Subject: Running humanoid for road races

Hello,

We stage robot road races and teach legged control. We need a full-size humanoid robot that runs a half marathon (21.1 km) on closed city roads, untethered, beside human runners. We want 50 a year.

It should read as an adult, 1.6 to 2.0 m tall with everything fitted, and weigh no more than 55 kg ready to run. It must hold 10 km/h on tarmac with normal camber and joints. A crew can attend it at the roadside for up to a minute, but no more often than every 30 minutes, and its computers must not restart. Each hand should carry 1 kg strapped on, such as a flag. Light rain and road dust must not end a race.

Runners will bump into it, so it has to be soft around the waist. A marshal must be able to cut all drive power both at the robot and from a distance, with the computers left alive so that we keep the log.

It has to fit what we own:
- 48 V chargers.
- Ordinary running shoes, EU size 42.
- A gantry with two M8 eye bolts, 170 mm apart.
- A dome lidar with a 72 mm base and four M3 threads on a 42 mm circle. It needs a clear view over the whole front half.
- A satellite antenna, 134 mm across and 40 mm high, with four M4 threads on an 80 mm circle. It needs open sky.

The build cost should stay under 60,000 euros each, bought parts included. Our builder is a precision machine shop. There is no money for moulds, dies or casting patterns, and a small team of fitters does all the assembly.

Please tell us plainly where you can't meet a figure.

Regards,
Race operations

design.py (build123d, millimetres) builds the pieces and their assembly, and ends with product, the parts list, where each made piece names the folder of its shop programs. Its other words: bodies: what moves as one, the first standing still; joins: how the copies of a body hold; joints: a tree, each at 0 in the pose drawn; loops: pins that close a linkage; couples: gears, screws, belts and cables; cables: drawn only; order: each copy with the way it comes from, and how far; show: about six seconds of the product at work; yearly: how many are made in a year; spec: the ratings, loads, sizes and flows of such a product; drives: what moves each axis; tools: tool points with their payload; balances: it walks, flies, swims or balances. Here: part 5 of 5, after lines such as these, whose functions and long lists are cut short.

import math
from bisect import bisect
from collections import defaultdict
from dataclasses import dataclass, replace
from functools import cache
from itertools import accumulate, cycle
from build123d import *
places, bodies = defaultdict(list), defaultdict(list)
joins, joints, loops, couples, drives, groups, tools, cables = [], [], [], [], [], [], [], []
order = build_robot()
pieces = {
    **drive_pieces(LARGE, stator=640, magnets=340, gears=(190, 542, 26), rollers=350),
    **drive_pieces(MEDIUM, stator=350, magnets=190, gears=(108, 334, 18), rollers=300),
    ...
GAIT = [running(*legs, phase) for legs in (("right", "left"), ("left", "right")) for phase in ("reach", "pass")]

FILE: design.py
product = {
    "name": "Tien Kung Ultra running humanoid",
    "yearly": 50,
    "pieces": pieces,
    "bodies": dict(bodies),
    "joins": joins,
    "joints": joints,
    "loops": loops,
    "couples": couples,
    "drives": drives,
    "tools": tools,
    "balances": True,
    # 48 V main: the battery, 240 A peak behind its 100 A fuse, through contactor and power board to ten feeds, each with a fuse that its cores and plugs bear.
    # A leg has four: hip roll and yaw 40 A, hip pitch 40 A, knee 40 A, ankles 25 A. A large drive draws up to 100 A for 50 ms of a stride. An arm has one of 15 A.
    # The power board's chopper switches the braking resistor across this rail from 56.5 V, also with the contactor open.
    # Its branch has a 15 A fuse, which melts at 300 of the resistor's 500 J if the chopper sticks; a slower overload opens the resistor's thermal switch.
    # 24 V: the converter, 10 A, fused ahead of the contactor and backed by the auxiliary battery during a swap: computers, fans, lidar, inertial unit, radio stop, contactor coil.
    # 5 V: from the perception computer, 1 A, for the depth camera and the antenna. 10 V, 5 V and 3.3 V: on each driver board, 0.3 A, for gate driver, encoders and logic.
    # Each motor: the driver board in its own cover (120, 72, 35 or 20 A peak a phase), by its flat leads and motor plug. Both encoders are chips on that board. There are no brakes.
    # When its 48 V is cut, a leg's driver board shorts its motor's phases, on charge stored in its capacitors, and so brakes the joint.
    # Leg harnesses: board, hip roll, hip yaw; board, hip pitch; board, knee, inner ankle, outer ankle. Arm harness: board, shoulder pitch, roll, yaw, elbow.
    # Each feed has its own CAN FD bus, terminated on the power board and in the last plug, and passed on to the motion computer; so is the battery's gauge.
    # The inertial unit has a cable to that computer; lidar, camera and antenna have theirs to the perception computer. The fans plug into the power board.
    # Radio stop, stop button, a bridge in the battery, the resistor's thermal switch and the motion computer's enable lie in series with the contactor's coil and a relay that holds itself.
    # Any of them cuts all drives and leaves the computers on. Only the radio's start key closes the relay again, and the contactor then precharges.
    "cables": cables,
    "order": order,
    "show": GAIT * 2,
    "spec": {"grams": 55000, "volts": 48},
}
